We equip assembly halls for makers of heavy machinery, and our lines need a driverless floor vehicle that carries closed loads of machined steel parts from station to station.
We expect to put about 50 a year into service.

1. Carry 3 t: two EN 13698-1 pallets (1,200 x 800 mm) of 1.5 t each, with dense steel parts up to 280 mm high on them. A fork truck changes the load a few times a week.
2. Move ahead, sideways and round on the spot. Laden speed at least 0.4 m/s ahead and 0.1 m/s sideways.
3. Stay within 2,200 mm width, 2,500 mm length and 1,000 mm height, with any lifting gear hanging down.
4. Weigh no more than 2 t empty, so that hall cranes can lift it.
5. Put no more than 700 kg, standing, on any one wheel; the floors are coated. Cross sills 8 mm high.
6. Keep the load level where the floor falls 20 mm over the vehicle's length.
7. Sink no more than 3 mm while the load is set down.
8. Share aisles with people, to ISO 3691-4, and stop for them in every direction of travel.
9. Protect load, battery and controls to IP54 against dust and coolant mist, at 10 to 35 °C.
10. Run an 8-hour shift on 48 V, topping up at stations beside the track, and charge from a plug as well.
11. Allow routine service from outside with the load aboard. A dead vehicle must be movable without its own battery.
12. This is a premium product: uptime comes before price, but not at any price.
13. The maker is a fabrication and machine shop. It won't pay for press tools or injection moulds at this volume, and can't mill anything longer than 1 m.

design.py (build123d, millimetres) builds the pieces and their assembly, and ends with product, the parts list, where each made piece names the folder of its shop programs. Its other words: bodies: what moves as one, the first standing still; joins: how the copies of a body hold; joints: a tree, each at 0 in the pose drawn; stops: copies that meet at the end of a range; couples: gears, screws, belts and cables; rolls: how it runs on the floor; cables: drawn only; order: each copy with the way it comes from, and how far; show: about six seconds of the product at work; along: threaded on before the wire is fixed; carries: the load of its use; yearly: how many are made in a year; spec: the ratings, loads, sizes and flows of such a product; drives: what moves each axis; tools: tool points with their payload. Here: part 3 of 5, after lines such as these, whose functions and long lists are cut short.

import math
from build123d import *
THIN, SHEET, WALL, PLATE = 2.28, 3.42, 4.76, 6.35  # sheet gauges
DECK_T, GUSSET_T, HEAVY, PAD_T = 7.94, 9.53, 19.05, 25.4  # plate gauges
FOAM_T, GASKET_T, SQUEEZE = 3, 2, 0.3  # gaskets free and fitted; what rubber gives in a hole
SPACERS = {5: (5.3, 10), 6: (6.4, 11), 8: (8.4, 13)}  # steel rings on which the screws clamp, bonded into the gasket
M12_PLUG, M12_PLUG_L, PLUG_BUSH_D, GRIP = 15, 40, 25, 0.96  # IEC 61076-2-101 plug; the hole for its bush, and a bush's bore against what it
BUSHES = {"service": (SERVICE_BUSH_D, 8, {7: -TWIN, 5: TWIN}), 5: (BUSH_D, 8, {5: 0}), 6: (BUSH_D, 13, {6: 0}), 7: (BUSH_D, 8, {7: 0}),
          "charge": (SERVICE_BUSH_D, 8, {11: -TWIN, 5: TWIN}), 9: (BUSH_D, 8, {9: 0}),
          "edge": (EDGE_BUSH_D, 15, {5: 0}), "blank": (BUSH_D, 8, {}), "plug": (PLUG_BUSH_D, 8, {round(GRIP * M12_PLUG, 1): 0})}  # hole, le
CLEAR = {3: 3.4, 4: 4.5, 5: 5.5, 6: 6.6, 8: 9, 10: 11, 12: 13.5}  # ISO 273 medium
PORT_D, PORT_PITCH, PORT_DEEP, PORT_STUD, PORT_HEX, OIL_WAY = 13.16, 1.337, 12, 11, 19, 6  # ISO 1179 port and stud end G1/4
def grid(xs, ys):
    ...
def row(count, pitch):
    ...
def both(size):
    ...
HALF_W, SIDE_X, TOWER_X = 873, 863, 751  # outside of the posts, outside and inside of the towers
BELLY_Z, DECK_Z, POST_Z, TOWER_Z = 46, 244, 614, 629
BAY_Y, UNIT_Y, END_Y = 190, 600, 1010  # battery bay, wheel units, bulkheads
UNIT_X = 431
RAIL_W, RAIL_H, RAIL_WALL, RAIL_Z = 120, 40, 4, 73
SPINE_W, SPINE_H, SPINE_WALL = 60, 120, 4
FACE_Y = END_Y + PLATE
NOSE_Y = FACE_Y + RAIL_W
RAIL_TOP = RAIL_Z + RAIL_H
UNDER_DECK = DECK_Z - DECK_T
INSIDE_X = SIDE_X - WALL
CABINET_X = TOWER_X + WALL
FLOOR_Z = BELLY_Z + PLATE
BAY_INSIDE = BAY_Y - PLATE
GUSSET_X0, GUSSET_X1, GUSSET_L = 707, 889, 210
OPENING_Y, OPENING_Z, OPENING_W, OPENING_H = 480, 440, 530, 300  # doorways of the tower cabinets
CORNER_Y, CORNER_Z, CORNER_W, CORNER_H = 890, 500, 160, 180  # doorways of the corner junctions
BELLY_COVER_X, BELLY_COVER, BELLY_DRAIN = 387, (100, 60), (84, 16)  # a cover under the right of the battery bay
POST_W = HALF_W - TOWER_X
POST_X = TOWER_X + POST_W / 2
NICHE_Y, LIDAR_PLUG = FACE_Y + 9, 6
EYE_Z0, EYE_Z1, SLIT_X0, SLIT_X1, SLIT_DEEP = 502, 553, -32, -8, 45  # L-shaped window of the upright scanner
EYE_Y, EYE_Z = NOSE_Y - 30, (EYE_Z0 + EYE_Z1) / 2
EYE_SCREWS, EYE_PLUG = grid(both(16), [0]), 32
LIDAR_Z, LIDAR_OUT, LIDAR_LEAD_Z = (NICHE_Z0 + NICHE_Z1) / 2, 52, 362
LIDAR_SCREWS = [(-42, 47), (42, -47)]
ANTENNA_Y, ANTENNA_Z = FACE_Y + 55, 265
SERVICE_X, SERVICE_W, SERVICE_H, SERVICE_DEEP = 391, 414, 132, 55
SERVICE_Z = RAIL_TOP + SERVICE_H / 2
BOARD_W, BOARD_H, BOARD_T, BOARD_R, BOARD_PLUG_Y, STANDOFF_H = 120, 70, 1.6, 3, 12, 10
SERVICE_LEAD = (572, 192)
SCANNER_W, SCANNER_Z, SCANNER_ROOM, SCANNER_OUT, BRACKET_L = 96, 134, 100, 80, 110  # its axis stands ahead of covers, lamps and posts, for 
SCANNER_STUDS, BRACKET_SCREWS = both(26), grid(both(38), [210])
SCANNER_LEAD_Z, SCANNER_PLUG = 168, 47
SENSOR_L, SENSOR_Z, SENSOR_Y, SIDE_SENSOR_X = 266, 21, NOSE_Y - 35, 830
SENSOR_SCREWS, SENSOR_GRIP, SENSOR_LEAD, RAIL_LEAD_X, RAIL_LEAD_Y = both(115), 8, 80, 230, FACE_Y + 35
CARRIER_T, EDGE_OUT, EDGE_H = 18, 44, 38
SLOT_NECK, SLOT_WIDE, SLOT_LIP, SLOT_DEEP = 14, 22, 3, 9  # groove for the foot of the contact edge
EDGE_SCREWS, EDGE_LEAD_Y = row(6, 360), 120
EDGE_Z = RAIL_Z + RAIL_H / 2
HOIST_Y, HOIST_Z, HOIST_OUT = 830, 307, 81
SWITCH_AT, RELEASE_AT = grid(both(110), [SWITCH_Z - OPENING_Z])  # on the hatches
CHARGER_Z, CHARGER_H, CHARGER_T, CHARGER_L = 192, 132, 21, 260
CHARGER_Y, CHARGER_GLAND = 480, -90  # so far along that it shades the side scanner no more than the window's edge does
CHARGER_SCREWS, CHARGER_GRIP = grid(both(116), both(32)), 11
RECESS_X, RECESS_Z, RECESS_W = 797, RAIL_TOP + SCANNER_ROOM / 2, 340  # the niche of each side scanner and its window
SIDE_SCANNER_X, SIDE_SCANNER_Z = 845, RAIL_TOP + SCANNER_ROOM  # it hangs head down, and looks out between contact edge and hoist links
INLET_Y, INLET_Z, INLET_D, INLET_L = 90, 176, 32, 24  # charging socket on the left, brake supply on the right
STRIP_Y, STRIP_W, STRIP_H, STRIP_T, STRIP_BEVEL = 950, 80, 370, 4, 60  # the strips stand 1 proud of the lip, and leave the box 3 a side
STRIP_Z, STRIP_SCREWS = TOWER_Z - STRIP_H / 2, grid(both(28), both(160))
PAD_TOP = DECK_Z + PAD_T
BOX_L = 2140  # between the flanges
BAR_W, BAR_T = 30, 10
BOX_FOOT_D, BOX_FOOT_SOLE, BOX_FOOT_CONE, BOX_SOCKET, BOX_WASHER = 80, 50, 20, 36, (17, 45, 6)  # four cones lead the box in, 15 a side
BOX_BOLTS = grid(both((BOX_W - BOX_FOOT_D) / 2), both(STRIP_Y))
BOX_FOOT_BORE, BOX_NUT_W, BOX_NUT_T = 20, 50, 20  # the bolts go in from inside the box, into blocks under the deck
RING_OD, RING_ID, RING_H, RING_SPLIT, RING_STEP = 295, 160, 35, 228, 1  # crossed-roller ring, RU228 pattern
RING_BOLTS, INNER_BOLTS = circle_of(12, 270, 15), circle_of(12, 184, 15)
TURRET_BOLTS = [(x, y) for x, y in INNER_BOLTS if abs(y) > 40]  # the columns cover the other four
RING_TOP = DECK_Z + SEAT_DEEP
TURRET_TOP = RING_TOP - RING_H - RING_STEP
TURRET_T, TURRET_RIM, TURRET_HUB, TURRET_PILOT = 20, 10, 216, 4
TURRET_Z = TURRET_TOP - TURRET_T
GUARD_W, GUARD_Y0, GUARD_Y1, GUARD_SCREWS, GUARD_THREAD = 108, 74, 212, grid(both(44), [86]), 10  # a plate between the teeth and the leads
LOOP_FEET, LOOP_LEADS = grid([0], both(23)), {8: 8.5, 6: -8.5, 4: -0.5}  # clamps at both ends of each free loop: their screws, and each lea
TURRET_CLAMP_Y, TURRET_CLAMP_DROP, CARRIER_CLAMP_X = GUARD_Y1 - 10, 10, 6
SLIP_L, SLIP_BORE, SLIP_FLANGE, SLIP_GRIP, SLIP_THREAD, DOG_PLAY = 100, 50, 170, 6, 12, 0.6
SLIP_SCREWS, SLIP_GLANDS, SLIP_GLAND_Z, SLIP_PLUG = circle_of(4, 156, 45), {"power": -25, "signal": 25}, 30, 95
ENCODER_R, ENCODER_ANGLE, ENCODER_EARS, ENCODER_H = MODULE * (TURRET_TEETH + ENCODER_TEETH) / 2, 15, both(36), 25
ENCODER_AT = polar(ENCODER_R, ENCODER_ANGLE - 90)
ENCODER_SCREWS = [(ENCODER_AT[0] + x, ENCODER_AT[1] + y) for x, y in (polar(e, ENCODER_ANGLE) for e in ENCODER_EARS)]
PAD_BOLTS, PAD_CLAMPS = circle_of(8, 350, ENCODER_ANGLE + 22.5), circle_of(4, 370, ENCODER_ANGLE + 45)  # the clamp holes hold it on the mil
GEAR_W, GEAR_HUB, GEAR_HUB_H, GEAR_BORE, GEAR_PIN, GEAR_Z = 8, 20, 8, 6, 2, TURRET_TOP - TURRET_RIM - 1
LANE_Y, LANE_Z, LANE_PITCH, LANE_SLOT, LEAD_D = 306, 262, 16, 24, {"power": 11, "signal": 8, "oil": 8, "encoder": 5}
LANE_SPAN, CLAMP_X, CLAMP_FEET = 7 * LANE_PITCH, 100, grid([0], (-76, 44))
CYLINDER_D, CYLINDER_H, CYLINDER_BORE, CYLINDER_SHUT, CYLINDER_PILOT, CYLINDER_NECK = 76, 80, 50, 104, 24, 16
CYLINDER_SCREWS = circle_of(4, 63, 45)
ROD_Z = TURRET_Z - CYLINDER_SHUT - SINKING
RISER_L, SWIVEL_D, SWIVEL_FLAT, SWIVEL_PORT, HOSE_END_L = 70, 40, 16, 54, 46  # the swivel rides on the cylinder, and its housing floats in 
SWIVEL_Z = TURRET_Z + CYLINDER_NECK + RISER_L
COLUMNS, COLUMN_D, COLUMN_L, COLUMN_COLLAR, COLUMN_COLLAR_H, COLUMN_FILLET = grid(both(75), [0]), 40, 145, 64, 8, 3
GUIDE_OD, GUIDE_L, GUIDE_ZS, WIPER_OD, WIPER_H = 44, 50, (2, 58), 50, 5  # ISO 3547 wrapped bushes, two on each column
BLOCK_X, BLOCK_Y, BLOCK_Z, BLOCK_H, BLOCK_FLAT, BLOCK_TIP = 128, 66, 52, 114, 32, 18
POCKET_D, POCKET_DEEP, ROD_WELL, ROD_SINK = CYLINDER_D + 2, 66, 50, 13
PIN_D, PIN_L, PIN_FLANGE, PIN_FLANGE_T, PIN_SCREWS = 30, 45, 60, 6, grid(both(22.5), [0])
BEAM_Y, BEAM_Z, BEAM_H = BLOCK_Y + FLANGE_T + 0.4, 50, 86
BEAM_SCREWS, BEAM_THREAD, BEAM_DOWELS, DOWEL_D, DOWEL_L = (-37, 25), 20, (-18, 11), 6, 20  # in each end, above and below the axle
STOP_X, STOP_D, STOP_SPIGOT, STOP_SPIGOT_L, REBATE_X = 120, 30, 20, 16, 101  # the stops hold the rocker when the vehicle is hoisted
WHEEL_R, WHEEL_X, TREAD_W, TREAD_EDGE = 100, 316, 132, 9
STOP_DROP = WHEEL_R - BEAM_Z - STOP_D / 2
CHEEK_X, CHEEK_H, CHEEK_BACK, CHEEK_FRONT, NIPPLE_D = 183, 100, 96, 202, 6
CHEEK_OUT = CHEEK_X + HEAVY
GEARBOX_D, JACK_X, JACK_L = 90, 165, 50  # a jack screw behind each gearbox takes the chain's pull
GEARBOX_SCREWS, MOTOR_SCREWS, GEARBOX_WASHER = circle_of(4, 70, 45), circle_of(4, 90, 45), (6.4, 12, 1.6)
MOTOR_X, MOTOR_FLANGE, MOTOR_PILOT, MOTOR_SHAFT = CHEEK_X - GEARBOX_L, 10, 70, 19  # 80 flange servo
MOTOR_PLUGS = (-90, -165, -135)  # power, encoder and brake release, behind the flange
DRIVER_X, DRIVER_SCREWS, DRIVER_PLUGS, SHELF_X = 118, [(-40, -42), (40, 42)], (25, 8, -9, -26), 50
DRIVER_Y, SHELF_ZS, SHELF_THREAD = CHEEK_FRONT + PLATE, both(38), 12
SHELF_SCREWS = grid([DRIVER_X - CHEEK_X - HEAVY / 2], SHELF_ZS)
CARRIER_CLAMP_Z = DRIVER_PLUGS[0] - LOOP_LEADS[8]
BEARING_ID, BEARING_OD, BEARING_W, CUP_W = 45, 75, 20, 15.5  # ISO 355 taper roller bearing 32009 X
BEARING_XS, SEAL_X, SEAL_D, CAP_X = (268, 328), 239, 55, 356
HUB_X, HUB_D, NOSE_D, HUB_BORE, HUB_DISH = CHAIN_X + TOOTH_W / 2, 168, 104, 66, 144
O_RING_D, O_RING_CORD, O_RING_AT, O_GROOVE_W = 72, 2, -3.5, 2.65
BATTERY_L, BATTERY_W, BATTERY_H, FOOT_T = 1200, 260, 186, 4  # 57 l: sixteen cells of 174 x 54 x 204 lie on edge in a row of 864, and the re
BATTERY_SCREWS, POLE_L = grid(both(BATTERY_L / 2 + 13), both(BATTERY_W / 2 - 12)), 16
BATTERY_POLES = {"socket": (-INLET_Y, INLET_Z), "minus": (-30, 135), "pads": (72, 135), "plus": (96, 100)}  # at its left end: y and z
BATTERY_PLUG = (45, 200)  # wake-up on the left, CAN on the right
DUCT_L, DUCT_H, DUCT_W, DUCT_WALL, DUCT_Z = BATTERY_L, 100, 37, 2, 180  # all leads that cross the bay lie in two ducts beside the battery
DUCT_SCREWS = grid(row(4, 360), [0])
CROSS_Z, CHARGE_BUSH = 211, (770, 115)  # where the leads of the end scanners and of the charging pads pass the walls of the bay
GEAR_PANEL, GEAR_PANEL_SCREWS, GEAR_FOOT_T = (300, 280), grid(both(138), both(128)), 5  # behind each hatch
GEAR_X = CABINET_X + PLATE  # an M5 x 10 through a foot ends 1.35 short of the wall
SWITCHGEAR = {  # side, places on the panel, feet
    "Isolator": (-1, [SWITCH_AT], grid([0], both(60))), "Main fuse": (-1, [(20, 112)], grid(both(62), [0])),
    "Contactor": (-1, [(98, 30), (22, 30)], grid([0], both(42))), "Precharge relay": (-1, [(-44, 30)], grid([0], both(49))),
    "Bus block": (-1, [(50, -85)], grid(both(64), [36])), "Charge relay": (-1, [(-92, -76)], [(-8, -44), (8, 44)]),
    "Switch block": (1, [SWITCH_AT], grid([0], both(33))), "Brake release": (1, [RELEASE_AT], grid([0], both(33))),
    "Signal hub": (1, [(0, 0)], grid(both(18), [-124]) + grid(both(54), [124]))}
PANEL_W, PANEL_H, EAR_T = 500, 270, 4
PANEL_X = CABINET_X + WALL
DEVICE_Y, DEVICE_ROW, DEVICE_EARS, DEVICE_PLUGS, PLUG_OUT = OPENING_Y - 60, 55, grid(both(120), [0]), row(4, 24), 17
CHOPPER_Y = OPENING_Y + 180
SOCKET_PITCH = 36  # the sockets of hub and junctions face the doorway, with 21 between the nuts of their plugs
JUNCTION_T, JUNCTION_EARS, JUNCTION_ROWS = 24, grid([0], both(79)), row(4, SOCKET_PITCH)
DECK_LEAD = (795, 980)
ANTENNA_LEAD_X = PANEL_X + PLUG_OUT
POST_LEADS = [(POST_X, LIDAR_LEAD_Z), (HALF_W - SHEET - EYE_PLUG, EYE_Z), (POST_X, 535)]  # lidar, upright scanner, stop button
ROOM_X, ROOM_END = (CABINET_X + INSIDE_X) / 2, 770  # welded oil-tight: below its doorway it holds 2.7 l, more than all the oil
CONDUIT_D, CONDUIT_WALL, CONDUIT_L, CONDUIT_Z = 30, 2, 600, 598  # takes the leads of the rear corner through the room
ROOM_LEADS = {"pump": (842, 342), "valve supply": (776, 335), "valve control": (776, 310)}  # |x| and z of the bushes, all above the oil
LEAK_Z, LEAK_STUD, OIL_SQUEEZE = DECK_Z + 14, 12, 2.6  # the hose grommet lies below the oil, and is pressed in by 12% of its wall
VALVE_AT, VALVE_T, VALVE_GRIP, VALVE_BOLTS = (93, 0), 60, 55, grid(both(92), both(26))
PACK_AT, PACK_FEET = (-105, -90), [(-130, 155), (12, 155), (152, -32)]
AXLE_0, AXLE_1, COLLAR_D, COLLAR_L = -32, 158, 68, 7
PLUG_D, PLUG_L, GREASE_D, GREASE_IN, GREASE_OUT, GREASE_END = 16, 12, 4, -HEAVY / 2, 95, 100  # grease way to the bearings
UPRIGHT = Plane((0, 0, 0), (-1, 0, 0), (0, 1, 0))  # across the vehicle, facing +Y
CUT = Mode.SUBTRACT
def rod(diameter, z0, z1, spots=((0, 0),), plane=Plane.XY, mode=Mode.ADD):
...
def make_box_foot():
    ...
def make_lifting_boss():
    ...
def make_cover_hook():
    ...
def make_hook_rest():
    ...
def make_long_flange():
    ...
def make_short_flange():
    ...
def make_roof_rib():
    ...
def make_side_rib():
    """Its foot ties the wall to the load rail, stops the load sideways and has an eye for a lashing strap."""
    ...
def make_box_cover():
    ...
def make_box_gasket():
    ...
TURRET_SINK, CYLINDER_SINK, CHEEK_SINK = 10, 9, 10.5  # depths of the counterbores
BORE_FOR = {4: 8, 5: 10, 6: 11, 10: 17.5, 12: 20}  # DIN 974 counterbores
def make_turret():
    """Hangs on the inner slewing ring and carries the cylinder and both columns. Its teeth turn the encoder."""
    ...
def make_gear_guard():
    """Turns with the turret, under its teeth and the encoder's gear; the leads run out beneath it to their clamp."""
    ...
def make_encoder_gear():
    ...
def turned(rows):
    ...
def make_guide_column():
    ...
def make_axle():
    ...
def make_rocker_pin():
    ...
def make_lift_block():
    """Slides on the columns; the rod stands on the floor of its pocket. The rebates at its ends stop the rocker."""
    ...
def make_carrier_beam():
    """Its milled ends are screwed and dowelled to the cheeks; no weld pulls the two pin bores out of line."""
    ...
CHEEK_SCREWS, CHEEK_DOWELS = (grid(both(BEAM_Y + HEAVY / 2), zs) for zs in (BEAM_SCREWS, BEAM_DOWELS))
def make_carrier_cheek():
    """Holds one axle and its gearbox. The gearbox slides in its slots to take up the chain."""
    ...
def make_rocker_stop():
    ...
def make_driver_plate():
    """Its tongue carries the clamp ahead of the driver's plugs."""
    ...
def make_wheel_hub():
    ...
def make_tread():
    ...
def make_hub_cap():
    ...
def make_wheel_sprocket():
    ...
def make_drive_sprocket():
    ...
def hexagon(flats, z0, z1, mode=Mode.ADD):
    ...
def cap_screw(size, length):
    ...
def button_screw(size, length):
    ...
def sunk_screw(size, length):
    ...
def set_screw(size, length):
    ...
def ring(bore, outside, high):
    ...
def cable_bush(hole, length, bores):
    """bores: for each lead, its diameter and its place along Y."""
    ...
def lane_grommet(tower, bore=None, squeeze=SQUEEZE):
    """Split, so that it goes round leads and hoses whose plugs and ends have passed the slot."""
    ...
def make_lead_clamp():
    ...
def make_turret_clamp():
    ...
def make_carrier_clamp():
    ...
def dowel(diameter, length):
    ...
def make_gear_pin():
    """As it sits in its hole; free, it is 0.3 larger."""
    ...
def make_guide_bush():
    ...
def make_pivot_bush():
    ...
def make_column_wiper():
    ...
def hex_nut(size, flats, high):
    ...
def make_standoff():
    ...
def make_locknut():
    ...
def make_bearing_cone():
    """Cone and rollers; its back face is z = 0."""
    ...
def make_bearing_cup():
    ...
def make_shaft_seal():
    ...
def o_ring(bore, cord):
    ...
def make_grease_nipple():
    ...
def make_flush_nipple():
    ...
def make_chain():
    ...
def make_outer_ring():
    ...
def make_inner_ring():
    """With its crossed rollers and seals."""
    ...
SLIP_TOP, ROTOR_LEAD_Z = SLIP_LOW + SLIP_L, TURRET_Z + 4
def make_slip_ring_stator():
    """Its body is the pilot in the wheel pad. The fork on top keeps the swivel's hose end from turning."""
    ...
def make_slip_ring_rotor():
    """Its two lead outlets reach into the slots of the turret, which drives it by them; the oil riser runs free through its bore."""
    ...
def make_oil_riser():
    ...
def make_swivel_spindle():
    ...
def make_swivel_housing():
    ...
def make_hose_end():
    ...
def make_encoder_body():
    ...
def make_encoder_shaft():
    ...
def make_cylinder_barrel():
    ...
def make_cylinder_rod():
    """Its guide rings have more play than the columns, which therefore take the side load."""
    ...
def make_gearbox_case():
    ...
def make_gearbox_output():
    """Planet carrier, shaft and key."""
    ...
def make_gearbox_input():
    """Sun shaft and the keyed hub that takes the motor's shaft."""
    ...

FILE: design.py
def motor_section():
    with BuildSketch() as section:
        Rectangle(80, 80)
        chamfer(vertices(), 24)
    return section.sketch


def make_motor_stator():
    with BuildPart() as stator:
        block(-40, 40, -40, 40, -MOTOR_FLANGE, 0, 6)
        rod(MOTOR_PILOT, 0, 3)
        extrude(motor_section(), -110)
        rod(16, 0, 48, [(0, MOTOR_PLUGS[0])], UPRIGHT)
        revolve(half_section([(0, 3), (20.05, 3), (20.05, -19.95), (44, -19.95), (44, -96.05), (20.05, -96.05), (20.05, -110), (0, -110)]), Axis.Z, mode=CUT)
        drill(CLEAR[5], -MOTOR_FLANGE, 0, MOTOR_SCREWS)
    return stator.part

def make_motor_rotor():
    with BuildPart() as rotor:
        revolve(half_section([(0, 35), (MOTOR_SHAFT - 0.02, 35, 1), (MOTOR_SHAFT - 0.02, 3), (20, 3), (20, -20), (43, -20), (43, -96), (20, -96), (20, -118),
                              (56, -118), (56, -123), (10, -123), (10, -160), (30, -160), (30, -162), (0, -162)]), Axis.Z)
        block(0, 12, -2.99, 2.99, 9, 31)
    return rotor.part


def make_motor_brake():
    with BuildPart() as brake:
        extrude(Plane.XY.offset(-110) * motor_section(), -40)
        rod(12, 32, 48, [(0, MOTOR_PLUGS[2])], UPRIGHT)
        drill(58, -123.3, -110)
        drill(12, -150, -110)
    return brake.part


def make_motor_encoder():
    with BuildPart() as cap:
        revolve(half_section([(0, -180), (76, -180, 4), (76, -150), (60, -150), (60, -164), (0, -164)]), Axis.Z)
        rod(14, 32, 48, [(0, MOTOR_PLUGS[1])], UPRIGHT)
    return cap.part


DRIVER_PLUG_OUT, DRIVER_PLUG_X = 24, 63


def make_servo_driver():
    with BuildPart() as driver:
        block(-55, 55, -48, 48, 0, 3, 3)
        block(-55, 55, -36, 36, 3, 42, 3)
        for y in row(6, 11):
            block(-48, 48, y - 3, y + 3, 37, 42, mode=CUT)
        rod(14, 55, DRIVER_PLUG_X, grid(DRIVER_PLUGS, [DRIVER_PLUG_OUT]), Plane.YZ)
        drill(CLEAR[4], 0, 3, DRIVER_SCREWS)
    return driver.part


# ================================================================ bought units on the outside
def make_hoist_stud():
    return turned([(0, -36), (24, -36, 2), (24, 0), (64, 0), (64, 4), (40, 4), (40, 20), (56, 20), (56, 34), (0, 34)])


def make_hoist_eye():
    with BuildPart() as eye:
        revolve(half_section([(64.2, 1), (87, 1, 1), (87, 46), (74, 56), (44, 60), (0, 60), (0, 34.1), (56.2, 34.1), (56.2, 19.9), (40.1, 19.9), (40.1, 4.1), (64.2, 4.1)]), Axis.Z)
        with BuildPart() as lug:
            extrude(outline([(-37, 40), (37, 40), (37, 125, 36), (-37, 125, 36)], Plane.YZ), 15, both=True)
            drill(33, -15, 15, [(0, HOIST_OUT)], Plane.YZ)
            fillet([e for e in lug.edges().filter_by(lambda e: abs(abs(e.center().X) - 15) < 0.01) if e.center().Z > 41], 6)
    return eye.part


def make_hoist_link():
    """An oval link of 20 bar; it hangs toward -Y from the middle of its upper bend."""
    with BuildPart() as link:
        with BuildLine() as path:
            CenterArc((0, -38), 38, 0, 180)
            Line((-38, -38), (-38, -104))
            CenterArc((0, -104), 38, 180, 180)
            Line((38, -104), (38, -38))
        with BuildSketch(Plane.XZ.offset(38)):
            with Locations((38, 0)):
                Circle(10)
        sweep(path=path.wire())
    return link.part


def make_contact_edge():
    with BuildPart() as edge:
        with BuildSketch(Plane.YZ):
            with Locations((0, CARRIER_T + 12)):
                Ellipse(EDGE_H / 2, EDGE_OUT - 12)
            split(bisect_by=Plane.XZ.offset(-CARRIER_T - 12), keep=Keep.BOTTOM)
            add(outline([(-EDGE_H / 2, CARRIER_T), (EDGE_H / 2, CARRIER_T), (EDGE_H / 2, CARRIER_T + 12), (-EDGE_H / 2, CARRIER_T + 12)]))
            neck, lip = SLOT_NECK / 2, CARRIER_T - SLOT_LIP
            foot = [(neck, CARRIER_T), (neck, lip), (neck + 0.8, lip), (neck - 1.5, lip - 5)]
            add(outline(foot + [(-y, z) for y, z in foot[::-1]]))
        extrude(amount=NOSE_Y, both=True)
        for s in (-1, 1):  # the foot is cut back for the caps of the carrier
            block(*sorted((s * (CARRIER_END - 0.5), s * NOSE_Y)), -EDGE_H, EDGE_H, 0, CARRIER_T, mode=CUT)
    return edge.part


def make_stop_collar():
    return turned([(0, -36), (22, -36), (22, 0), (42, 0), (42, 10), (36, 20), (0, 20)])


def make_stop_head():
    return turned([(0, 20), (35, 20), (36, 26), (33, 28), (34, 37), (38, 39), (38, 42, 1), (0, 42)])


def make_lamp_base():
    return turned([(0, -12), (20, -12, 1), (20, 0), (126, 0), (126, 22, 4), (103, 22), (103, 10), (0, 10)])


def make_lamp_lens():
    return turned([(0, 10), (103, 10), (103, 52), (92, 66), (68, 76), (0, 76)])


def make_lidar_body():
    with BuildPart() as body:
        revolve(outline([(0, -41), (36, -41, 9), (36, -4), (42, -3), (42, 29, 6), (0, 29)], Plane.XZ), Axis.Z)
    return body.part


def make_lidar_dome():
    with BuildPart() as dome:
        with Locations((0, 0, 28)):
            Sphere(24)
        split(bisect_by=Plane.XY.offset(29))
    return dome.part


def make_lidar_bracket():
    """Comes with the lidar; z = 0 lies on the back of the niche."""
    with BuildPart() as bracket:
        block(-50, 50, -54, 54, 0, 4, 3)
        block(-20, 20, 2, 22, 4, LIDAR_OUT - 30)
        rod(M12_PLUG, -LIDAR_PLUG - M12_PLUG_L, 0, [(0, LIDAR_LEAD_Z - LIDAR_Z)])
        drill(84, -40, 40, [(0, LIDAR_OUT)], Plane.XZ)
        drill(CLEAR[4], 0, 4, LIDAR_SCREWS)
    return bracket.part


EYE_BODY = POST_W / 2 - SHEET - SLIT_X1


def make_upright_scanner():
    with BuildPart() as body:
        block(-25, 25, -24.5, 24.5, -EYE_BODY, 0, 2)
        rod(12, -25, -33, [(0, -EYE_PLUG)], Plane.YZ)
        drill(3, -8, 0, EYE_SCREWS)
    return body.part


def make_upright_head():
    return turned([(0, -EYE_BODY - 17), (40, -EYE_BODY - 17, 2), (44, -EYE_BODY), (0, -EYE_BODY)])


def make_end_scanner():
    with BuildPart() as body:
        block(-SCANNER_W / 2, SCANNER_W / 2, -39, 39, 0, 58, 3)
        rod(M12_PLUG, 39, SCANNER_PLUG + M12_PLUG_L, [(0, SCANNER_LEAD_Z - SCANNER_Z)], Plane.XZ)
        drill(4, 0, 9, grid(SCANNER_STUDS, [0]))
    return body.part


def make_end_scanner_head():
    return turned([(0, 58), (52, 58), (42, 97, 1), (0, 97)])


def floor_sensor(width, high, plugs):
    with BuildPart() as sensor:
        block(-SENSOR_L / 2, SENSOR_L / 2, -width / 2, width / 2, -high, 0, 2)
        rod(12, 0, 3, grid(plugs, [0]))
        drill(CLEAR[4], -high, 0, grid(SENSOR_SCREWS, [0]))
        drill(BORE_FOR[4], -high, -SENSOR_GRIP, grid(SENSOR_SCREWS, [0]))
    return sensor.part


def make_end_floor_sensor():
    return floor_sensor(40, RAIL_Z - SENSOR_Z, both(SENSOR_LEAD))


def make_side_floor_sensor():
    return floor_sensor(33, BELLY_Z - SENSOR_Z, [SENSOR_LEAD])


def make_antenna():
    with BuildPart() as dome:
        with Locations((0, 0, -4)):
            Sphere(31)
        split(bisect_by=Plane.XY)
        rod(12, -8, 0)
    return dome.part


def make_switch_knob():
    """Sits on the hatch, and slips over the square shaft of its switch."""
    with BuildPart() as knob:
        block(-24, 24, -24, 24, 0, 11, 3)
        block(-18, 18, -4.5, 4.5, 11, 20, 3)
        rod(22, -10, 0)
        block(-3.3, 3.3, -3.3, 3.3, -10, 6, mode=CUT)
        taper(14, 6, -10, -6)
    return knob.part


CONTACT_ROWS = (-14, 30)


def make_charging_pad():
    with BuildPart() as pad:
        block(-CHARGER_L / 2, CHARGER_L / 2, -CHARGER_H / 2, CHARGER_H / 2, 0, CHARGER_T, 6)
        rod(24, -10, 0, [(CHARGER_GLAND, 0)])
        for y in CONTACT_ROWS:
            block(-100, 100, y - 12, y + 12, CHARGER_T - 4, CHARGER_T, 3, CUT)
        drill(CLEAR[5], 0, CHARGER_T, CHARGER_SCREWS)
        drill(BORE_FOR[5], CHARGER_GRIP, CHARGER_T, CHARGER_SCREWS)
    return pad.part


def make_charging_contact():
    with BuildPart() as strip:
        block(-100, 100, -12, 12, CHARGER_T - 4, CHARGER_T, 3)
    return strip.part


def make_docking_sensor():
    return turned([(0, 0), (18, 0), (18, 12, 1), (0, 12)])


def panel_inlet():
    """A round panel connector with its screw cap on."""
    return turned([(0, -INLET_L), (INLET_D, -INLET_L, 1), (INLET_D, 0), (42, 0), (42, 4), (36, 4), (36, 7), (40, 7), (40, 24, 2), (0, 24)])


# ================================================================ bought units inside
def make_battery():
    half, wide = BATTERY_L / 2, BATTERY_W / 2
    with BuildPart() as pack:
        block(-half, half, -wide, wide, FOOT_T, BATTERY_H, 8)
        for s in (-1, 1):  # two skids, and a lifting eye on each end
            block(-half - 25, half + 25, *sorted((s * (wide - 40), s * wide)), 0, FOOT_T, 5)
            extrude(outline([(s * half, BATTERY_H - 50), (s * (half + 36), BATTERY_H - 50, 12), (s * (half + 36), BATTERY_H, 12), (s * half, BATTERY_H)], Plane.XZ), 3, both=True)
        drill(20, -3, 3, grid(both(half + 16), [BATTERY_H - 20]), Plane.XZ)
        rod(22, -half - POLE_L, 0, [(y, z - FLOOR_Z) for y, z in BATTERY_POLES.values()], Plane.YZ)
        rod(14, *both(half + POLE_L), [(BATTERY_PLUG[0], BATTERY_PLUG[1] - FLOOR_Z)], Plane.YZ)
        drill(CLEAR[6], 0, FOOT_T, BATTERY_SCREWS)
    return pack.part


def make_cable_duct():
    half, inside = DUCT_L / 2, DUCT_H / 2 - DUCT_WALL
    with BuildPart() as duct:
        block(-half, half, -DUCT_H / 2, DUCT_H / 2, 0, DUCT_W - DUCT_WALL)
        block(-half, half, -inside, inside, DUCT_WALL, DUCT_W, mode=CUT)
        drill(CLEAR[4], 0, DUCT_WALL, DUCT_SCREWS)
        drill(PLUG_BUSH_D, 0, DUCT_WALL, [(0, CROSS_Z - DUCT_Z)])
    return duct.part


def make_duct_cover():
    half, inside = DUCT_L / 2, DUCT_H / 2 - DUCT_WALL
    with BuildPart() as cover:
        block(-half, half, -DUCT_H / 2, DUCT_H / 2, DUCT_W - DUCT_WALL, DUCT_W)
        for s in (-1, 1):
            block(-half, half, *sorted((s * inside, s * (inside - 1.5))), DUCT_W - 7, DUCT_W)
    return cover.part


def feet(spots):
    """The foot plate of a unit."""
    x, y = (max(abs(p[k]) for p in spots) + 9 for k in (0, 1))
    block(-x, x, -y, y, 0, GEAR_FOOT_T, 3)
    drill(CLEAR[5], 0, GEAR_FOOT_T, spots)


LUG, TOP_LUG, POST_END, SHAFT_TOP = 70, 82, 6, 108  # above the panel: cable lugs, a second layer of them, the ends of the switch shafts
ISOLATOR_POSTS, FUSE_POSTS, CONTACTOR_POSTS, COIL_PLUG = [(-22, -32), (22, 32)], grid(both(38), [0]), grid((17, -17), [0]), (0, -22)  # in, then out
PRECHARGE_POSTS, WAKE_POST = grid([0], (32, 0, -30)), (22, -36)  # in, out, coil; the auxiliary contact of the isolator
BUS_HALF, BUS_EDGE, BUS_H, BUS_POSTS = 92, 27, 62, {"plus": (-45, 10, LUG), "standby": (10, 10, TOP_LUG), "pump": (-70, -13, TOP_LUG)}
BUS_COILS = [(48, 18), (-22, 18), (-80, 20), (-84, 6)]  # terminals for the coils of both contactors, the precharge relay and the charge relays
BUS_UNDER = {"minus": (-20, 18), "control": (62, 14), **{k: (75 - 25 * k, 54) for k in range(4)}}  # along it, and above the panel; the last are the wheel units'
BUS_OVER, TERMINAL_L = {"converter": (85, 15), "chopper": (85, 45)}, 8
RELAY_HALF, RELAY_EDGE, RELAY_H, RELAY_COIL = 44, 36, 46, (30, -3)
RELAY_UNDER = {("pad", -1): (34, 18), "battery": (10, 18), ("pad", 1): (-34, 18), ("sensor", -1): (34, 37), ("sensor", 1): (-34, 37)}
HUB_HALF, HUB_EDGE, HUB_T = 70, 133, 18
HUB_SOCKETS = [(SOCKET_PITCH * (0.5 if k % 2 else 1.5), v) for k, v in enumerate(row(14, SOCKET_PITCH / 2))]  # of each half, from below
SWITCH_H, CAM_GLAND, RELEASE_GLANDS, RELEASE_UNDER = 60, (16, 0), [(-16, 0), (-12, 16)], (16, 20)
VALVE_HALF, VALVE_EDGE, VALVE_PORTS, VALVE_PLUGS, VALVE_OUT, COUPLING_L = 155, 35, (137, 107, 77, 47), (5, -25), 36, 14
ACCUMULATOR_D, ACCUMULATOR_L, ACCUMULATOR_OUT, PIPES_OUT = 92, 102, 50, (16, 42)
PUMP_HALF, PUMP_EDGE, PUMP_OUT, PUMP_MOTOR_END, TANK_END, TANK_TOP, PACK_PLUG = 25, 45, 50, 140, -153, 145, (-8, 80)


def posts(diameter, spots, lug=LUG):
    rod(diameter, 0, lug + POST_END, spots)


def make_isolator():
    with BuildPart() as switch:
        feet(SWITCHGEAR["Isolator"][2])
        block(-35, 35, -50, 50, 0, 60, 4)
        block(-3, 3, -3, 3, 60, SHAFT_TOP)
        posts(18, ISOLATOR_POSTS)
        posts(10, [WAKE_POST])
    return switch.part


def make_switch_block():
    with BuildPart() as contacts:
        feet(SWITCHGEAR["Switch block"][2])
        block(-24, 24, -24, 24, 0, SWITCH_H, 4)
        block(-3, 3, -3, 3, SWITCH_H, SHAFT_TOP)
        posts(12, [CAM_GLAND], SWITCH_H)
    return contacts.part


def make_brake_release():
    """A cam switch and its relay; the outside supply comes in from below."""
    with BuildPart() as box:
        feet(SWITCHGEAR["Brake release"][2])
        block(-24, 24, -24, 24, 0, SWITCH_H, 4)
        block(-3, 3, -3, 3, SWITCH_H, SHAFT_TOP)
        posts(12, RELEASE_GLANDS, SWITCH_H)
        rod(12, 0, 24 + TERMINAL_L, [RELEASE_UNDER], Plane.XZ)
    return box.part


def make_charge_relay():
    with BuildPart() as box:
        feet(SWITCHGEAR["Charge relay"][2])
        block(-RELAY_HALF, RELAY_HALF, -RELAY_EDGE, RELAY_EDGE, 0, RELAY_H, 2)
        rod(15, 0, RELAY_EDGE + TERMINAL_L, RELAY_UNDER.values(), Plane.XZ)
        posts(10, [RELAY_COIL])
    return box.part


def make_bus_block():
    with BuildPart() as bus:
        feet(SWITCHGEAR["Bus block"][2])
        block(-BUS_HALF, BUS_HALF, -BUS_EDGE, BUS_EDGE, 0, BUS_H)
        for u, v, lug in BUS_POSTS.values():
            posts(17, [(u, v)], lug)
        posts(10, BUS_COILS)
        rod(15, 0, BUS_EDGE + TERMINAL_L, BUS_UNDER.values(), Plane.XZ)
        rod(12, -BUS_EDGE - TERMINAL_L, 0, BUS_OVER.values(), Plane.XZ)
    return bus.part


def make_main_fuse():
    with BuildPart() as fuse:
        feet(SWITCHGEAR["Main fuse"][2])
        block(-52, 52, -20, 20, 0, 50, 4)
        block(-22, 22, -12, 12, 0, 62, 2)
        posts(18, FUSE_POSTS, TOP_LUG)
    return fuse.part


def make_contactor():
    with BuildPart() as contactor:
        feet(SWITCHGEAR["Contactor"][2])
        rod(64, 0, 62)
        posts(16, CONTACTOR_POSTS)
        posts(10, [COIL_PLUG])
    return contactor.part


def make_precharge_relay():
    with BuildPart() as relay:
        feet(SWITCHGEAR["Precharge relay"][2])
        block(-18, 18, -40, 40, 0, 60, 3)
        posts(10, PRECHARGE_POSTS)
    return relay.part


VALVE_PLUG_OUT = ROOM_LEADS["valve supply"][0] - GEAR_X


def make_valve_block():
    cartridges, spheres = grid(row(6, 46), both(16)), grid(row(4, ACCUMULATOR_D + 2), [ACCUMULATOR_OUT])
    middle = VALVE_EDGE + ACCUMULATOR_L - ACCUMULATOR_D / 2
    with BuildPart() as valves:
        block(-VALVE_HALF, VALVE_HALF, -VALVE_EDGE, VALVE_EDGE, 0, VALVE_T, 2)
        rod(PORT_HEX, 0, VALVE_EDGE + COUPLING_L, grid(VALVE_PORTS, [VALVE_OUT]), Plane.XZ)  # G1/4
        rod(PORT_HEX, -VALVE_HALF - COUPLING_L, 0, grid([0], PIPES_OUT), Plane.YZ)
        rod(M12_PLUG, 0, VALVE_EDGE + M12_PLUG_L, grid(VALVE_PLUGS, [VALVE_PLUG_OUT]), Plane.XZ)
        rod(26, 0, VALVE_T + 33, cartridges)  # coils
        rod(10, 0, VALVE_T + 39, cartridges)  # hand overrides
        rod(PORT_HEX, -middle, 0, spheres, Plane.XZ)
        with Locations(*[(u, middle, w) for u, w in spheres]):
            Sphere(ACCUMULATOR_D / 2)
        drill(CLEAR[6], 0, VALVE_T, VALVE_BOLTS)
        drill(BORE_FOR[6], VALVE_GRIP, VALVE_T, VALVE_BOLTS)
    return valves.part


def make_signal_hub():
    """With the plugs of its leads; the supply comes in from below."""
    screws = SWITCHGEAR["Signal hub"][2]
    with BuildPart() as hub:
        block(-HUB_HALF, HUB_HALF, -HUB_EDGE, HUB_EDGE, 0, HUB_T, 4)
        rod(M12_PLUG, HUB_T, HUB_T + M12_PLUG_L, [(s * u, v) for u, v in HUB_SOCKETS for s in (-1, 1)])
        rod(16, 0, HUB_EDGE + TERMINAL_L, [(0, HUB_T / 2)], Plane.XZ)
        drill(CLEAR[5], 0, HUB_T, screws)
        drill(BORE_FOR[5], GEAR_FOOT_T, HUB_T, screws)
    return hub.part


def make_power_pack():
    """Motor, pump block and tank in a row, on a wall bracket."""
    with BuildPart() as pack:
        block(-PUMP_HALF, PUMP_HALF, -PUMP_EDGE, TANK_TOP, 0, GEAR_FOOT_T)
        block(TANK_END + 10, PUMP_HALF, TANK_TOP - 20, TANK_TOP + 19, 0, GEAR_FOOT_T)
        block(0, PUMP_MOTOR_END + 21, -PUMP_EDGE, -10, 0, GEAR_FOOT_T)
        block(-PUMP_HALF, PUMP_HALF, -PUMP_EDGE, PUMP_EDGE, 0, PUMP_OUT + 44)
        block(TANK_END, -PUMP_HALF, -PUMP_EDGE, TANK_TOP, PUMP_OUT - 44, PUMP_OUT + 44, 10)
        rod(86, 0, PUMP_MOTOR_END, [(0, PUMP_OUT)], Plane.YZ)
        rod(18, 0, PUMP_MOTOR_END + TERMINAL_L, [PACK_PLUG], Plane.YZ)
        rod(30, -TANK_TOP - 15, 0, [(-85, 70)], Plane.XZ)  # filler and breather
        rod(PORT_HEX, -PUMP_EDGE - COUPLING_L, 0, grid([0], PIPES_OUT), Plane.XZ)  # G1/4
        drill(CLEAR[6], 0, GEAR_FOOT_T, PACK_FEET)
    return pack.part


def make_leak_switch():
    with BuildPart() as switch:
        revolve(half_section([(0, -12), (LEAK_STUD, -12, 1), (LEAK_STUD, 0), (10, 0), (10, 12), (0, 17)]), Axis.Z)
        hexagon(17, 0, 7)
    return switch.part


DEVICE_END, LOOM_PLUGS = 118, grid(both(24), [45])


def device(deep, fins=0, more=()):
    """A cabinet unit with two ears, and four sockets or more at each end."""
    with BuildPart() as unit:
        block(-128, 128, -10, 10, 0, EAR_T, 3)
        block(-110, 110, -45, 45, 0, deep, 4)
        for x in row(fins, 16):
            block(x - 4, x + 4, -45, 45, deep - 10, deep, mode=CUT)
        if not fins:
            block(-98, 98, -14, 14, deep - 1.5, deep, 2, CUT)
        rod(14, -DEVICE_END, DEVICE_END, [*grid(DEVICE_PLUGS, [PLUG_OUT]), *more], Plane.YZ)
        drill(CLEAR[4], 0, EAR_T, DEVICE_EARS)
    return unit.part


def make_corner_junction():
    """With the plugs of its leads."""
    with BuildPart() as junction:
        block(-10, 10, -86, 86, 0, EAR_T, 3)
        block(-36, 36, -70, 70, 0, JUNCTION_T, 4)
        rod(M12_PLUG, JUNCTION_T, JUNCTION_T + M12_PLUG_L, grid(both(SOCKET_PITCH / 2), JUNCTION_ROWS))
        drill(CLEAR[4], 0, EAR_T, JUNCTION_EARS)
    return junction.part


# ================================================================ places
TURNS = [Rot(0, 0, 180), Pos()]  # front then rear, or left then right
FLIP = Rot(180, 0, 0)
UNITS = grid(both(UNIT_X), both(UNIT_Y))  # front left, front right, rear left, rear right
WHEELS = [(x + s * WHEEL_X, y, s) for x, y in UNITS for s in (-1, 1)]
HOISTS = [(s, s * y) for s in (-1, 1) for y in both(HOIST_Y)]
CORNERS = [(end, hand) for end in (-1, 1) for hand in (-1, 1)]
COVER_Y = FACE_Y + SERVICE_DEEP + DECK_T
BOX_END = BOX_L / 2 + BAR_T


def to_end(x, y, z):
    """Facing +Y, with its own Y upward."""
    return Pos(x, y, z) * UPRIGHT.location


def to_side(x, y, z):
    """Facing +X, with its own Y upward."""
    return Pos(x, y, z) * Plane.YZ.location


def on_axle(x, y=0):
    return Pos(x, y, WHEEL_R) * Rot(0, 90, 0)


def at(place, spots, z=0, turn=Pos()):
    return [place * Pos(x, y, z) * turn for x, y in spots]


def twice(*places):
    """At both ends, or on both sides."""
    return [turn * place for turn in TURNS for place in places]


def corners(places):
    return twice(*places(-1), *places(1))


def under_deck(*places):
    return [Pos(x, y, 0) * TURNS[y > 0] * place for x, y in UNITS for place in places]


def in_units(*places):
    return [Pos(x, y, 0) * place for x, y in UNITS for place in places]


def at_wheels(*places):
    return in_units(*twice(*places))


def service(hand, y):
    return to_end(hand * SERVICE_X, y, SERVICE_Z)


def board_place(hand):
    return service(hand, FACE_Y + STANDOFF_H) * TURNS[hand > 0]


def cheek_place(hand, x):
    return to_side(hand * x - SHEET / 2, FACE_Y, 0)


def eye_place(hand):
    return to_side(hand * (HALF_W - SHEET), EYE_Y, EYE_Z) * (FLIP if hand < 0 else Pos())


def lidar_place(hand):
    return to_end(hand * POST_X, NICHE_Y + WALL, LIDAR_Z)


def cabinet(side, end, level):
    """A unit lies in the upper or the lower row, or stands upright beyond them."""
    if not level:
        return TURNS[side > 0] * to_side(PANEL_X, side * end * CHOPPER_Y, OPENING_Z) * Rot(0, 0, 90)
    return TURNS[side > 0] * to_side(PANEL_X, side * end * DEVICE_Y, OPENING_Z + level * DEVICE_ROW)


def gear_panel(side):
    return TURNS[side > 0] * to_side(GEAR_X, 0, OPENING_Z)


def pump_panel(u=0, v=0):
    return TURNS[0] * to_side(GEAR_X, -OPENING_Y, OPENING_Z) * Pos(u, v)


def room_bush(name):
    x, z = ROOM_LEADS[name]
    return to_end(-x, BAY_Y + WALL, z)


def switchgear(name, index=0):
    side, spots, _ = SWITCHGEAR[name]
    return gear_panel(side) * Pos(*spots[index])


def grommets(side):
    return [TURNS[side > 0] * to_side(CABINET_X, y, LANE_Z) * TURNS[y > 0] for y in both(LANE_Y)]


DEVICES = {"Navigation computer": (1, -1, 1), "Network switch": (1, -1, -1), "Vehicle controller": (1, 1, 1), "Safety controller": (1, 1, -1),
           "Converter": (-1, -1, 1), "Fuse block": (-1, -1, -1), "Brake chopper": (-1, -1, 0)}

if __name__ == "__main__":
    deck, bulkhead, side_wall, inner_wall, diaphragm = make_deck_plate(), make_bulkhead(), make_side_wall(), make_inner_wall(), make_diaphragm()
    spine, rail, gusset, sill, boss, pad = make_spine(), make_base_rail(), make_corner_plate(), make_sill(), make_hoist_boss(), make_wheel_pad()
    right_face, left_face, inner_cheek, outer_cheek = make_right_post_face(), make_left_post_face(), make_inner_cheek(), make_outer_cheek()
    niche, hood, frame, bracket, board = make_lidar_niche(), make_service_hood(), make_service_frame(), make_scanner_bracket(), make_io_board()
    service_gasket, service_cover, side_gasket, side_cover = make_service_gasket(), make_service_cover(), make_side_gasket(), make_side_cover()
    panel, runner, strip, carrier, carrier_cap = make_panel(), make_deck_runner(), make_guide_strip(), make_bumper_carrier(), make_carrier_cap()
    switch_panel, hatch_gasket, corner_cover, corner_gasket = make_switch_panel(), make_hatch_gasket(), make_corner_cover(), make_corner_gasket()
    side_niche, inlet, inlet_nut, cable_duct, duct_cover = make_side_niche(), panel_inlet(), hex_nut(INLET_D, 36, 5), make_cable_duct(), make_duct_cover()
    bearer, bearer_mat, back_stop, box_nut = make_cross_bearer(), make_bearer_mat(), make_back_stop(), make_box_nut()
    guard, turret_clamp, carrier_clamp = make_gear_guard(), make_turret_clamp(), make_carrier_clamp()
    box_side, long_flange, short_flange, roof_rib, side_rib = make_box_side(), make_long_flange(), make_short_flange(), make_roof_rib(), make_side_rib()
    box_gasket, box_cover, load_rail, mat, load_stop = make_box_gasket(), make_box_cover(), make_load_rail(), make_rail_mat(), make_load_stop()
    box_foot, lifting_boss, hook, hook_rest, rim = make_box_foot(), make_lifting_boss(), make_cover_hook(), make_hook_rest(), make_bay_rim()
    service_bush, bush5, bush6, bush7, charge_bush, bush9, edge_bush, blank, plug_bush = (cable_bush(*size) for size in BUSHES.values())
    signal_grommet, lead_clamp, swivel_bush = lane_grommet(1), make_lead_clamp(), cable_bush(SLIP_BORE, 11, {GRIP * SWIVEL_D: 0})
    riser, spindle, swivel, hose_end, wiper, flush_nipple = make_oil_riser(), make_swivel_spindle(), make_swivel_housing(), make_hose_end(), make_column_wiper(), make_flush_nipple()
    cheek_dowel, gear_pin, gearbox_washer, box_washer = dowel(DOWEL_D, DOWEL_L), make_gear_pin(), ring(*GEARBOX_WASHER), ring(*BOX_WASHER)
    spacer5, spacer6, spacer8 = (ring(*size, GASKET_T) for size in SPACERS.values())
    turret, encoder_gear, column, guide_bush, pivot_bush = make_turret(), make_encoder_gear(), make_guide_column(), make_guide_bush(), make_pivot_bush()
    lift_block, pin, beam, cheek, stop = make_lift_block(), make_rocker_pin(), make_carrier_beam(), make_carrier_cheek(), make_rocker_stop()
    driver_plate, axle, hub, tread, cap = make_driver_plate(), make_axle(), make_wheel_hub(), make_tread(), make_hub_cap()
    wheel_sprocket, drive_sprocket, chain = make_wheel_sprocket(), make_drive_sprocket(), make_chain()
    outer_ring, inner_ring, slip_stator, slip_rotor = make_outer_ring(), make_inner_ring(), make_slip_ring_stator(), make_slip_ring_rotor()
    encoder_body, encoder_shaft, barrel, piston_rod = make_encoder_body(), make_encoder_shaft(), make_cylinder_barrel(), make_cylinder_rod()
    gearbox, gearbox_output, gearbox_input, driver = make_gearbox_case(), make_gearbox_output(), make_gearbox_input(), make_servo_driver()
    stator, rotor, brake, motor_encoder = make_motor_stator(), make_motor_rotor(), make_motor_brake(), make_motor_encoder()
    cone, cup, seal, cap_ring, locknut, nipple = make_bearing_cone(), make_bearing_cup(), make_shaft_seal(), o_ring(O_RING_D, O_RING_CORD), make_locknut(), make_grease_nipple()

    hoist_stud, hoist_eye, hoist_link, edge = make_hoist_stud(), make_hoist_eye(), make_hoist_link(), make_contact_edge()
    stop_collar, stop_head, panel_nut, lamp_base, lamp_lens = make_stop_collar(), make_stop_head(), hex_nut(22, 28, 6), make_lamp_base(), make_lamp_lens()
    lidar, dome, lidar_bracket, eye, eye_head = make_lidar_body(), make_lidar_dome(), make_lidar_bracket(), make_upright_scanner(), make_upright_head()
    scanner, scanner_head, end_sensor, side_sensor = make_end_scanner(), make_end_scanner_head(), make_end_floor_sensor(), make_side_floor_sensor()
    knob, charger, contact, docking = make_switch_knob(), make_charging_pad(), make_charging_contact(), make_docking_sensor()
    contactor, junction, standoff, thin_nut, jack_nut = make_contactor(), make_corner_junction(), make_standoff(), hex_nut(4, 7, 2.2), hex_nut(8, 13, 6.8)
    m4x8, m4x10, m4x12, m5x10, m5x12, m5x16, m5x20 = (cap_screw(*s) for s in ((4, 8), (4, 10), (4, 12), (5, 10), (5, 12), (5, 16), (5, 20)))
    m6x10, m6x16, m6x20, m6x25, m6x30, m8x16, m8x30 = (cap_screw(*s) for s in ((6, 10), (6, 16), (6, 20), (6, 25), (6, 30), (8, 16), (8, 30)))
    m6x60, m10x25, m10x40, m12x30, m16x70 = (cap_screw(*s) for s in ((6, 60), (10, 25), (10, 40), (12, 30), (16, 70)))
    button3x6, button3x8, button4x8, button5x10, button6x16 = (button_screw(*s) for s in ((3, 6), (3, 8), (4, 8), (5, 10), (6, 16)))
    sunk4x8, sunk5x16, sunk16x35 = sunk_screw(4, 8), sunk_screw(5, 16), sunk_screw(16, 35)
    set4x25, set6x10, set8x50, set16x12 = (set_screw(*s) for s in ((4, 25), (6, 10), (8, JACK_L), (PLUG_D, PLUG_L)))
    encoder_place = Pos(*ENCODER_AT, 0) * Rot(0, 0, ENCODER_ANGLE)
    hoist_places = [TURNS[s > 0] * to_side(HALF_W, s * y, HOIST_Z) for s, y in HOISTS]
    end_sensor_place, side_sensor_place = Pos(0, SENSOR_Y, RAIL_Z), Pos(SIDE_SENSOR_X, 0, BELLY_Z) * Rot(0, 0, -90)
    scanner_place, charger_place = Pos(0, FACE_Y + SCANNER_OUT, SCANNER_Z), to_side(SIDE_X, CHARGER_Y, CHARGER_Z)
    doorways, panel_places = ([to_side(x, y, OPENING_Z) for y in both(OPENING_Y)] for x in (SIDE_X, CABINET_X))
    corner_doorways, junction_places = ([to_side(x, y, CORNER_Z) for y in both(CORNER_Y)] for x in (SIDE_X, CABINET_X))
    side_scanner_place = Pos(SIDE_SCANNER_X, 0, SIDE_SCANNER_Z) * Rot(0, 0, 90) * FLIP
    inlet_places, duct_place = twice(to_side(RECESS_X + SHEET, INLET_Y, INLET_Z)), Pos(0, BAY_INSIDE, DUCT_Z) * Plane.XZ.location
    turret_clamp_place = Pos(0, TURRET_CLAMP_Y, TURRET_Z - SHEET) * Rot(0, 0, 90) * FLIP
    carrier_clamp_place = to_end(CARRIER_CLAMP_X, DRIVER_Y, WHEEL_R + CARRIER_CLAMP_Z)
    stuck = Pos(0, 0, GASKET_T - FOAM_T)  # a gasket lies on its cover, and is pressed against the frame
    upright_lidar = Pos(0, 0, LIDAR_OUT) * Rot(-90, 0, 0)
    bearing_places = on_axle(BEARING_XS[0]), on_axle(BEARING_XS[1] + BEARING_W) * FLIP
    antenna_hole = to_end(-ANTENNA_LEAD_X, END_Y, ANTENNA_Z) * FLIP
    grease_place = Pos(CHEEK_X + HEAVY / 2, 0, WHEEL_R - CHEEK_H / 2) * FLIP
    hatchway, strip_places = to_side(SIDE_X, 0, OPENING_Z), [to_side(TOWER_X - STRIP_T, y, STRIP_Z) for y in both(STRIP_Y)]
    drain_place = Pos(BELLY_COVER_X, 0, BELLY_Z) * FLIP
    knob_places = twice(hatchway * Pos(*SWITCH_AT, GASKET_T)) + [hatchway * Pos(*RELEASE_AT, GASKET_T)]
    cap_places = [to_end(HALF_W + CARRIER_T / 2, y, EDGE_Z) * Rot(0, 0, 90) for y in (-NOSE_Y, CARRIER_END)]

    assembly = Compound(children=[
        Pos(0, 0, BELLY_Z) * make_battery_tray(),  # Battery tray-1
        *[p * deck for p in twice(Pos(0, 0, UNDER_DECK))],  # Deck plate
        *[p * rim for p in twice(Pos(0, 0, UNDER_DECK))],  # Bay rim
        *[p * spine for p in twice(to_end(0, UNIT_Y, UNDER_DECK - SPINE_H / 2))],  # Spine
        *[p * inner_wall for p in twice(to_side(TOWER_X, 0, 0))],  # Inner wall
        *[p * diaphragm for p in corners(lambda s: [to_end(-s * ROOM_X, BAY_Y, DECK_Z)])[:3]],  # Diaphragm
        to_end(-ROOM_X, BAY_Y, 0) * make_partition(),  # Partition-1
        to_end(-ROOM_X, ROOM_END, 0) * make_end_partition(),  # End partition-1
        to_end(-ROOM_X, (BAY_Y + ROOM_END + WALL - CONDUIT_L) / 2, CONDUIT_Z) * make_conduit(),  # Conduit-1
        *[p * side_niche for p in twice(to_side(RECESS_X, 0, RECESS_Z))],  # Side niche
        *[p * box_nut for p in at(Pos(), BOX_BOLTS, UNDER_DECK - BOX_NUT_T)],  # Box nut
        *[p * bulkhead for p in twice(to_end(0, END_Y, 0))],  # Bulkhead
        *[p * side_wall for p in twice(Pos(SIDE_X, 0, 0))],  # Side wall
        *[p * sill for p in twice(to_side(SIDE_X, 0, EDGE_Z))],  # Sill
        *[p * Pos(0, 0, -POST_W) * boss for p in hoist_places],  # Hoist boss
        *[p * rail for p in twice(Pos(0, FACE_Y + RAIL_W / 2, EDGE_Z))],  # Base rail
        *[p * gusset for p in twice(Pos(-GUSSET_X0, NOSE_Y, RAIL_Z) * Rot(0, 180, 0), Pos(GUSSET_X0, NOSE_Y, RAIL_Z - GUSSET_T))],  # Corner plate
        *[p * left_face for p in twice(Pos(-POST_X, FACE_Y, 0))],  # Left post face
        *[p * right_face for p in twice(Pos(POST_X, FACE_Y, 0))],  # Right post face
        *[p * inner_cheek for p in corners(lambda s: [cheek_place(s, TOWER_X + SHEET / 2)])],  # Inner cheek
        TURNS[0] * cheek_place(-1, HALF_W - SHEET / 2) * make_antenna_cheek(),  # Antenna cheek-1
        *[p * outer_cheek for p in corners(lambda s: [cheek_place(s, HALF_W - SHEET / 2)])[1:]],  # Outer cheek
        *[p * niche for p in corners(lambda s: [to_end(s * POST_X, NICHE_Y, LIDAR_Z)])],  # Lidar niche
        *[p * hood for p in corners(lambda s: [Pos(s * SERVICE_X, FACE_Y + SERVICE_DEEP / 2, RAIL_TOP + SERVICE_H)])],  # Service hood
        *[p * frame for p in corners(lambda s: [service(s, COVER_Y - DECK_T)])],  # Service frame
        *[p * service_bush for p in corners(lambda s: [to_end(s * SERVICE_LEAD[0], END_Y, SERVICE_LEAD[1]) * FLIP])],  # Service bush
        *[p * bush6 for p in corners(lambda s: [to_end(s * x, END_Y, z) * FLIP for x, z in POST_LEADS[1:]])],  # Post bush
        *[p * plug_bush for p in corners(lambda s: [to_end(s * POST_X, END_Y, LIDAR_LEAD_Z) * FLIP])],  # Lidar bush
        *[p * bush6 for p in twice(to_end(0, BAY_INSIDE, CROSS_Z) * FLIP)],  # Tray bush
        *[p * plug_bush for p in twice(to_end(0, FACE_Y + PLATE, SCANNER_LEAD_Z))],  # Scanner bush
        *[p * bush7 for p in corners(lambda s: [Pos(s * DECK_LEAD[0], DECK_LEAD[1], UNDER_DECK) * FLIP])],  # Deck bush
        *[p * bush5 for p in corners(lambda s: [Pos(s * RAIL_LEAD_X, RAIL_LEAD_Y, RAIL_TOP)])],  # Rail bush
        TURNS[0] * antenna_hole * bush5,  # Antenna bush-1
        antenna_hole * blank,  # Blanking plug-1
        *[p * edge_bush for p in twice(to_side(INSIDE_X, EDGE_LEAD_Y, EDGE_Z) * FLIP)],  # Edge bush
        *[p * charge_bush for p in twice(to_end(CHARGE_BUSH[0], BAY_Y, CHARGE_BUSH[1]))],  # Charge bush
        room_bush("pump") * bush9,  # Pump bush-1
        *[room_bush(name) * bush7 for name in ("valve supply", "valve control")],  # Valve bush
        grommets(-1)[0] * lane_grommet(-1, GRIP * LEAD_D["oil"], OIL_SQUEEZE),  # Hose grommet-1
        grommets(-1)[1] * lane_grommet(-1, LEAD_D["power"]),  # Power grommet-1
        *[p * signal_grommet for p in grommets(1)],  # Signal grommet
        *[p * lead_clamp for p in twice(Pos(CLAMP_X, LANE_Y, DECK_Z))],  # Lead clamp
        *[p * m5x10 for p in twice(*at(Pos(CLAMP_X, LANE_Y, DECK_Z), CLAMP_FEET, GEAR_FOOT_T))],  # Clamp screw

        *[p * pad for p in under_deck(Pos(0, 0, DECK_Z))],  # Wheel pad
        *[p * m12x30 for p in under_deck(*at(Pos(), PAD_BOLTS, UNDER_DECK, FLIP))],  # Pad screw
        *[p * slip_stator for p in under_deck(Pos(0, 0, PAD_TOP))],  # Slip ring stator
        *[p * slip_rotor for p in in_units(Pos(0, 0, PAD_TOP))],  # Slip ring rotor
        *[p * m5x16 for p in under_deck(*at(Pos(), SLIP_SCREWS, PAD_TOP + SLIP_GRIP))],  # Slip ring screw
        *[p * outer_ring for p in under_deck(Pos(0, 0, RING_TOP))],  # Outer ring
        *[p * inner_ring for p in in_units(Pos(0, 0, RING_TOP))],  # Inner ring
        *[p * m10x40 for p in under_deck(*at(Pos(), RING_BOLTS, RING_TOP - RING_H + 10, FLIP))],  # Ring screw
        *[p * turret for p in in_units(Pos(0, 0, TURRET_Z))],  # Turret
        *[p * m10x25 for p in in_units(*at(Pos(), TURRET_BOLTS, TURRET_Z + TURRET_SINK, FLIP))],  # Turret screw
        *[p * column for p in in_units(*at(Pos(), COLUMNS, TURRET_Z))],  # Guide column
        *[p * sunk16x35 for p in in_units(*at(Pos(), COLUMNS, TURRET_TOP))],  # Column screw
        *[p * barrel for p in in_units(Pos(0, 0, TURRET_Z))],  # Cylinder barrel
        *[p * piston_rod for p in in_units(Pos(0, 0, ROD_Z))],  # Cylinder rod
        *[p * m6x25 for p in in_units(*at(Pos(), CYLINDER_SCREWS, TURRET_TOP + TURRET_PILOT - CYLINDER_SINK))],  # Cylinder screw
        *[p * riser for p in in_units(Pos(0, 0, TURRET_Z + CYLINDER_NECK))],  # Oil riser
        *[p * spindle for p in in_units(Pos(0, 0, SWIVEL_Z))],  # Swivel spindle
        *[p * swivel for p in under_deck(Pos(0, 0, SWIVEL_Z))],  # Swivel housing
        *[p * swivel_bush for p in under_deck(Pos(0, 0, PAD_TOP + SLIP_TOP))],  # Swivel bush
        *[p * hose_end for p in under_deck(to_end(0, -SWIVEL_FLAT, SWIVEL_Z + SWIVEL_PORT) * FLIP)],  # Hose end
        *[p * encoder_body for p in under_deck(encoder_place * Pos(0, 0, DECK_Z))],  # Steering encoder
        *[p * encoder_shaft for p in under_deck(encoder_place * Pos(0, 0, DECK_Z))],  # Encoder shaft
        *[p * encoder_gear for p in under_deck(encoder_place * Pos(0, 0, GEAR_Z))],  # Encoder gear
        *[p * gear_pin for p in under_deck(encoder_place * to_side(-GEAR_HUB / 2, 0, GEAR_Z + GEAR_W + GEAR_HUB_H / 2))],  # Gear pin
        *[p * m4x10 for p in under_deck(*at(Pos(), ENCODER_SCREWS, DECK_Z - 3, FLIP))],  # Encoder screw
        *[p * guard for p in at_wheels(Pos(0, 0, TURRET_Z - SHEET))],  # Gear guard
        *[p * m5x10 for p in at_wheels(*at(Pos(), GUARD_SCREWS, TURRET_Z - SHEET, FLIP))],  # Guard screw
        *[p * turret_clamp for p in at_wheels(turret_clamp_place)],  # Turret clamp
        *[p * m5x10 for p in at_wheels(*at(turret_clamp_place, LOOP_FEET, GEAR_FOOT_T))],  # Turret clamp screw

        *[p * lift_block for p in in_units(Pos(0, 0, BLOCK_Z))],  # Lift block
        *[p * guide_bush for p in in_units(*(Pos(x, y, BLOCK_Z + z) for z in GUIDE_ZS for x, y in COLUMNS))],  # Guide bush
        *[p * wiper for p in in_units(*at(Pos(), COLUMNS, BLOCK_Z + BLOCK_H - WIPER_H))],  # Column wiper
        *[p * pivot_bush for p in at_wheels(to_end(0, BLOCK_Y, WHEEL_R))],  # Pivot bush
        *[p * m12x30 for p in in_units(Pos(0, 0, BLOCK_Z + ROD_SINK) * FLIP)],  # Rod screw
        *[p * beam for p in at_wheels(to_end(0, BEAM_Y, WHEEL_R))],  # Carrier beam
        *[p * cheek for p in at_wheels(to_side(CHEEK_X, 0, WHEEL_R))],  # Carrier cheek
        *[p * cheek_dowel for p in at_wheels(*at(to_side(CHEEK_X, 0, WHEEL_R), CHEEK_DOWELS, -DOWEL_L / 2))],  # Cheek dowel
        *[p * m10x25 for p in at_wheels(*at(to_side(CHEEK_OUT, 0, WHEEL_R), CHEEK_SCREWS, -CHEEK_SINK))],  # Cheek screw
        *[p * stop for p in at_wheels(to_end(STOP_X, 0, WHEEL_R - STOP_DROP))],  # Rocker stop
        *[p * driver_plate for p in at_wheels(to_end(DRIVER_X, CHEEK_FRONT, WHEEL_R))],  # Driver plate
        *[p * m6x16 for p in at_wheels(*at(to_end(DRIVER_X, DRIVER_Y, WHEEL_R), SHELF_SCREWS))],  # Shelf screw
        *[p * pin for p in at_wheels(to_end(0, BEAM_Y + HEAVY, WHEEL_R))],  # Rocker pin
        *[p * m6x20 for p in at_wheels(*at(to_end(0, BEAM_Y + HEAVY, WHEEL_R), PIN_SCREWS, PIN_FLANGE_T))],  # Pin screw
        *[p * nipple for p in in_units(TURNS[0] * grease_place)],  # Grease nipple
        *[p * flush_nipple for p in in_units(grease_place)],  # Flush nipple

        *[p * axle for p in at_wheels(on_axle(CHEEK_OUT))],  # Axle
        *[p * set16x12 for p in at_wheels(on_axle(CHEEK_OUT + AXLE_0) * FLIP)],  # Axle plug
        *[p * locknut for p in at_wheels(on_axle(CHEEK_X) * FLIP)],  # Axle nut
        *[p * hub for p in at_wheels(on_axle(HUB_X))],  # Wheel hub
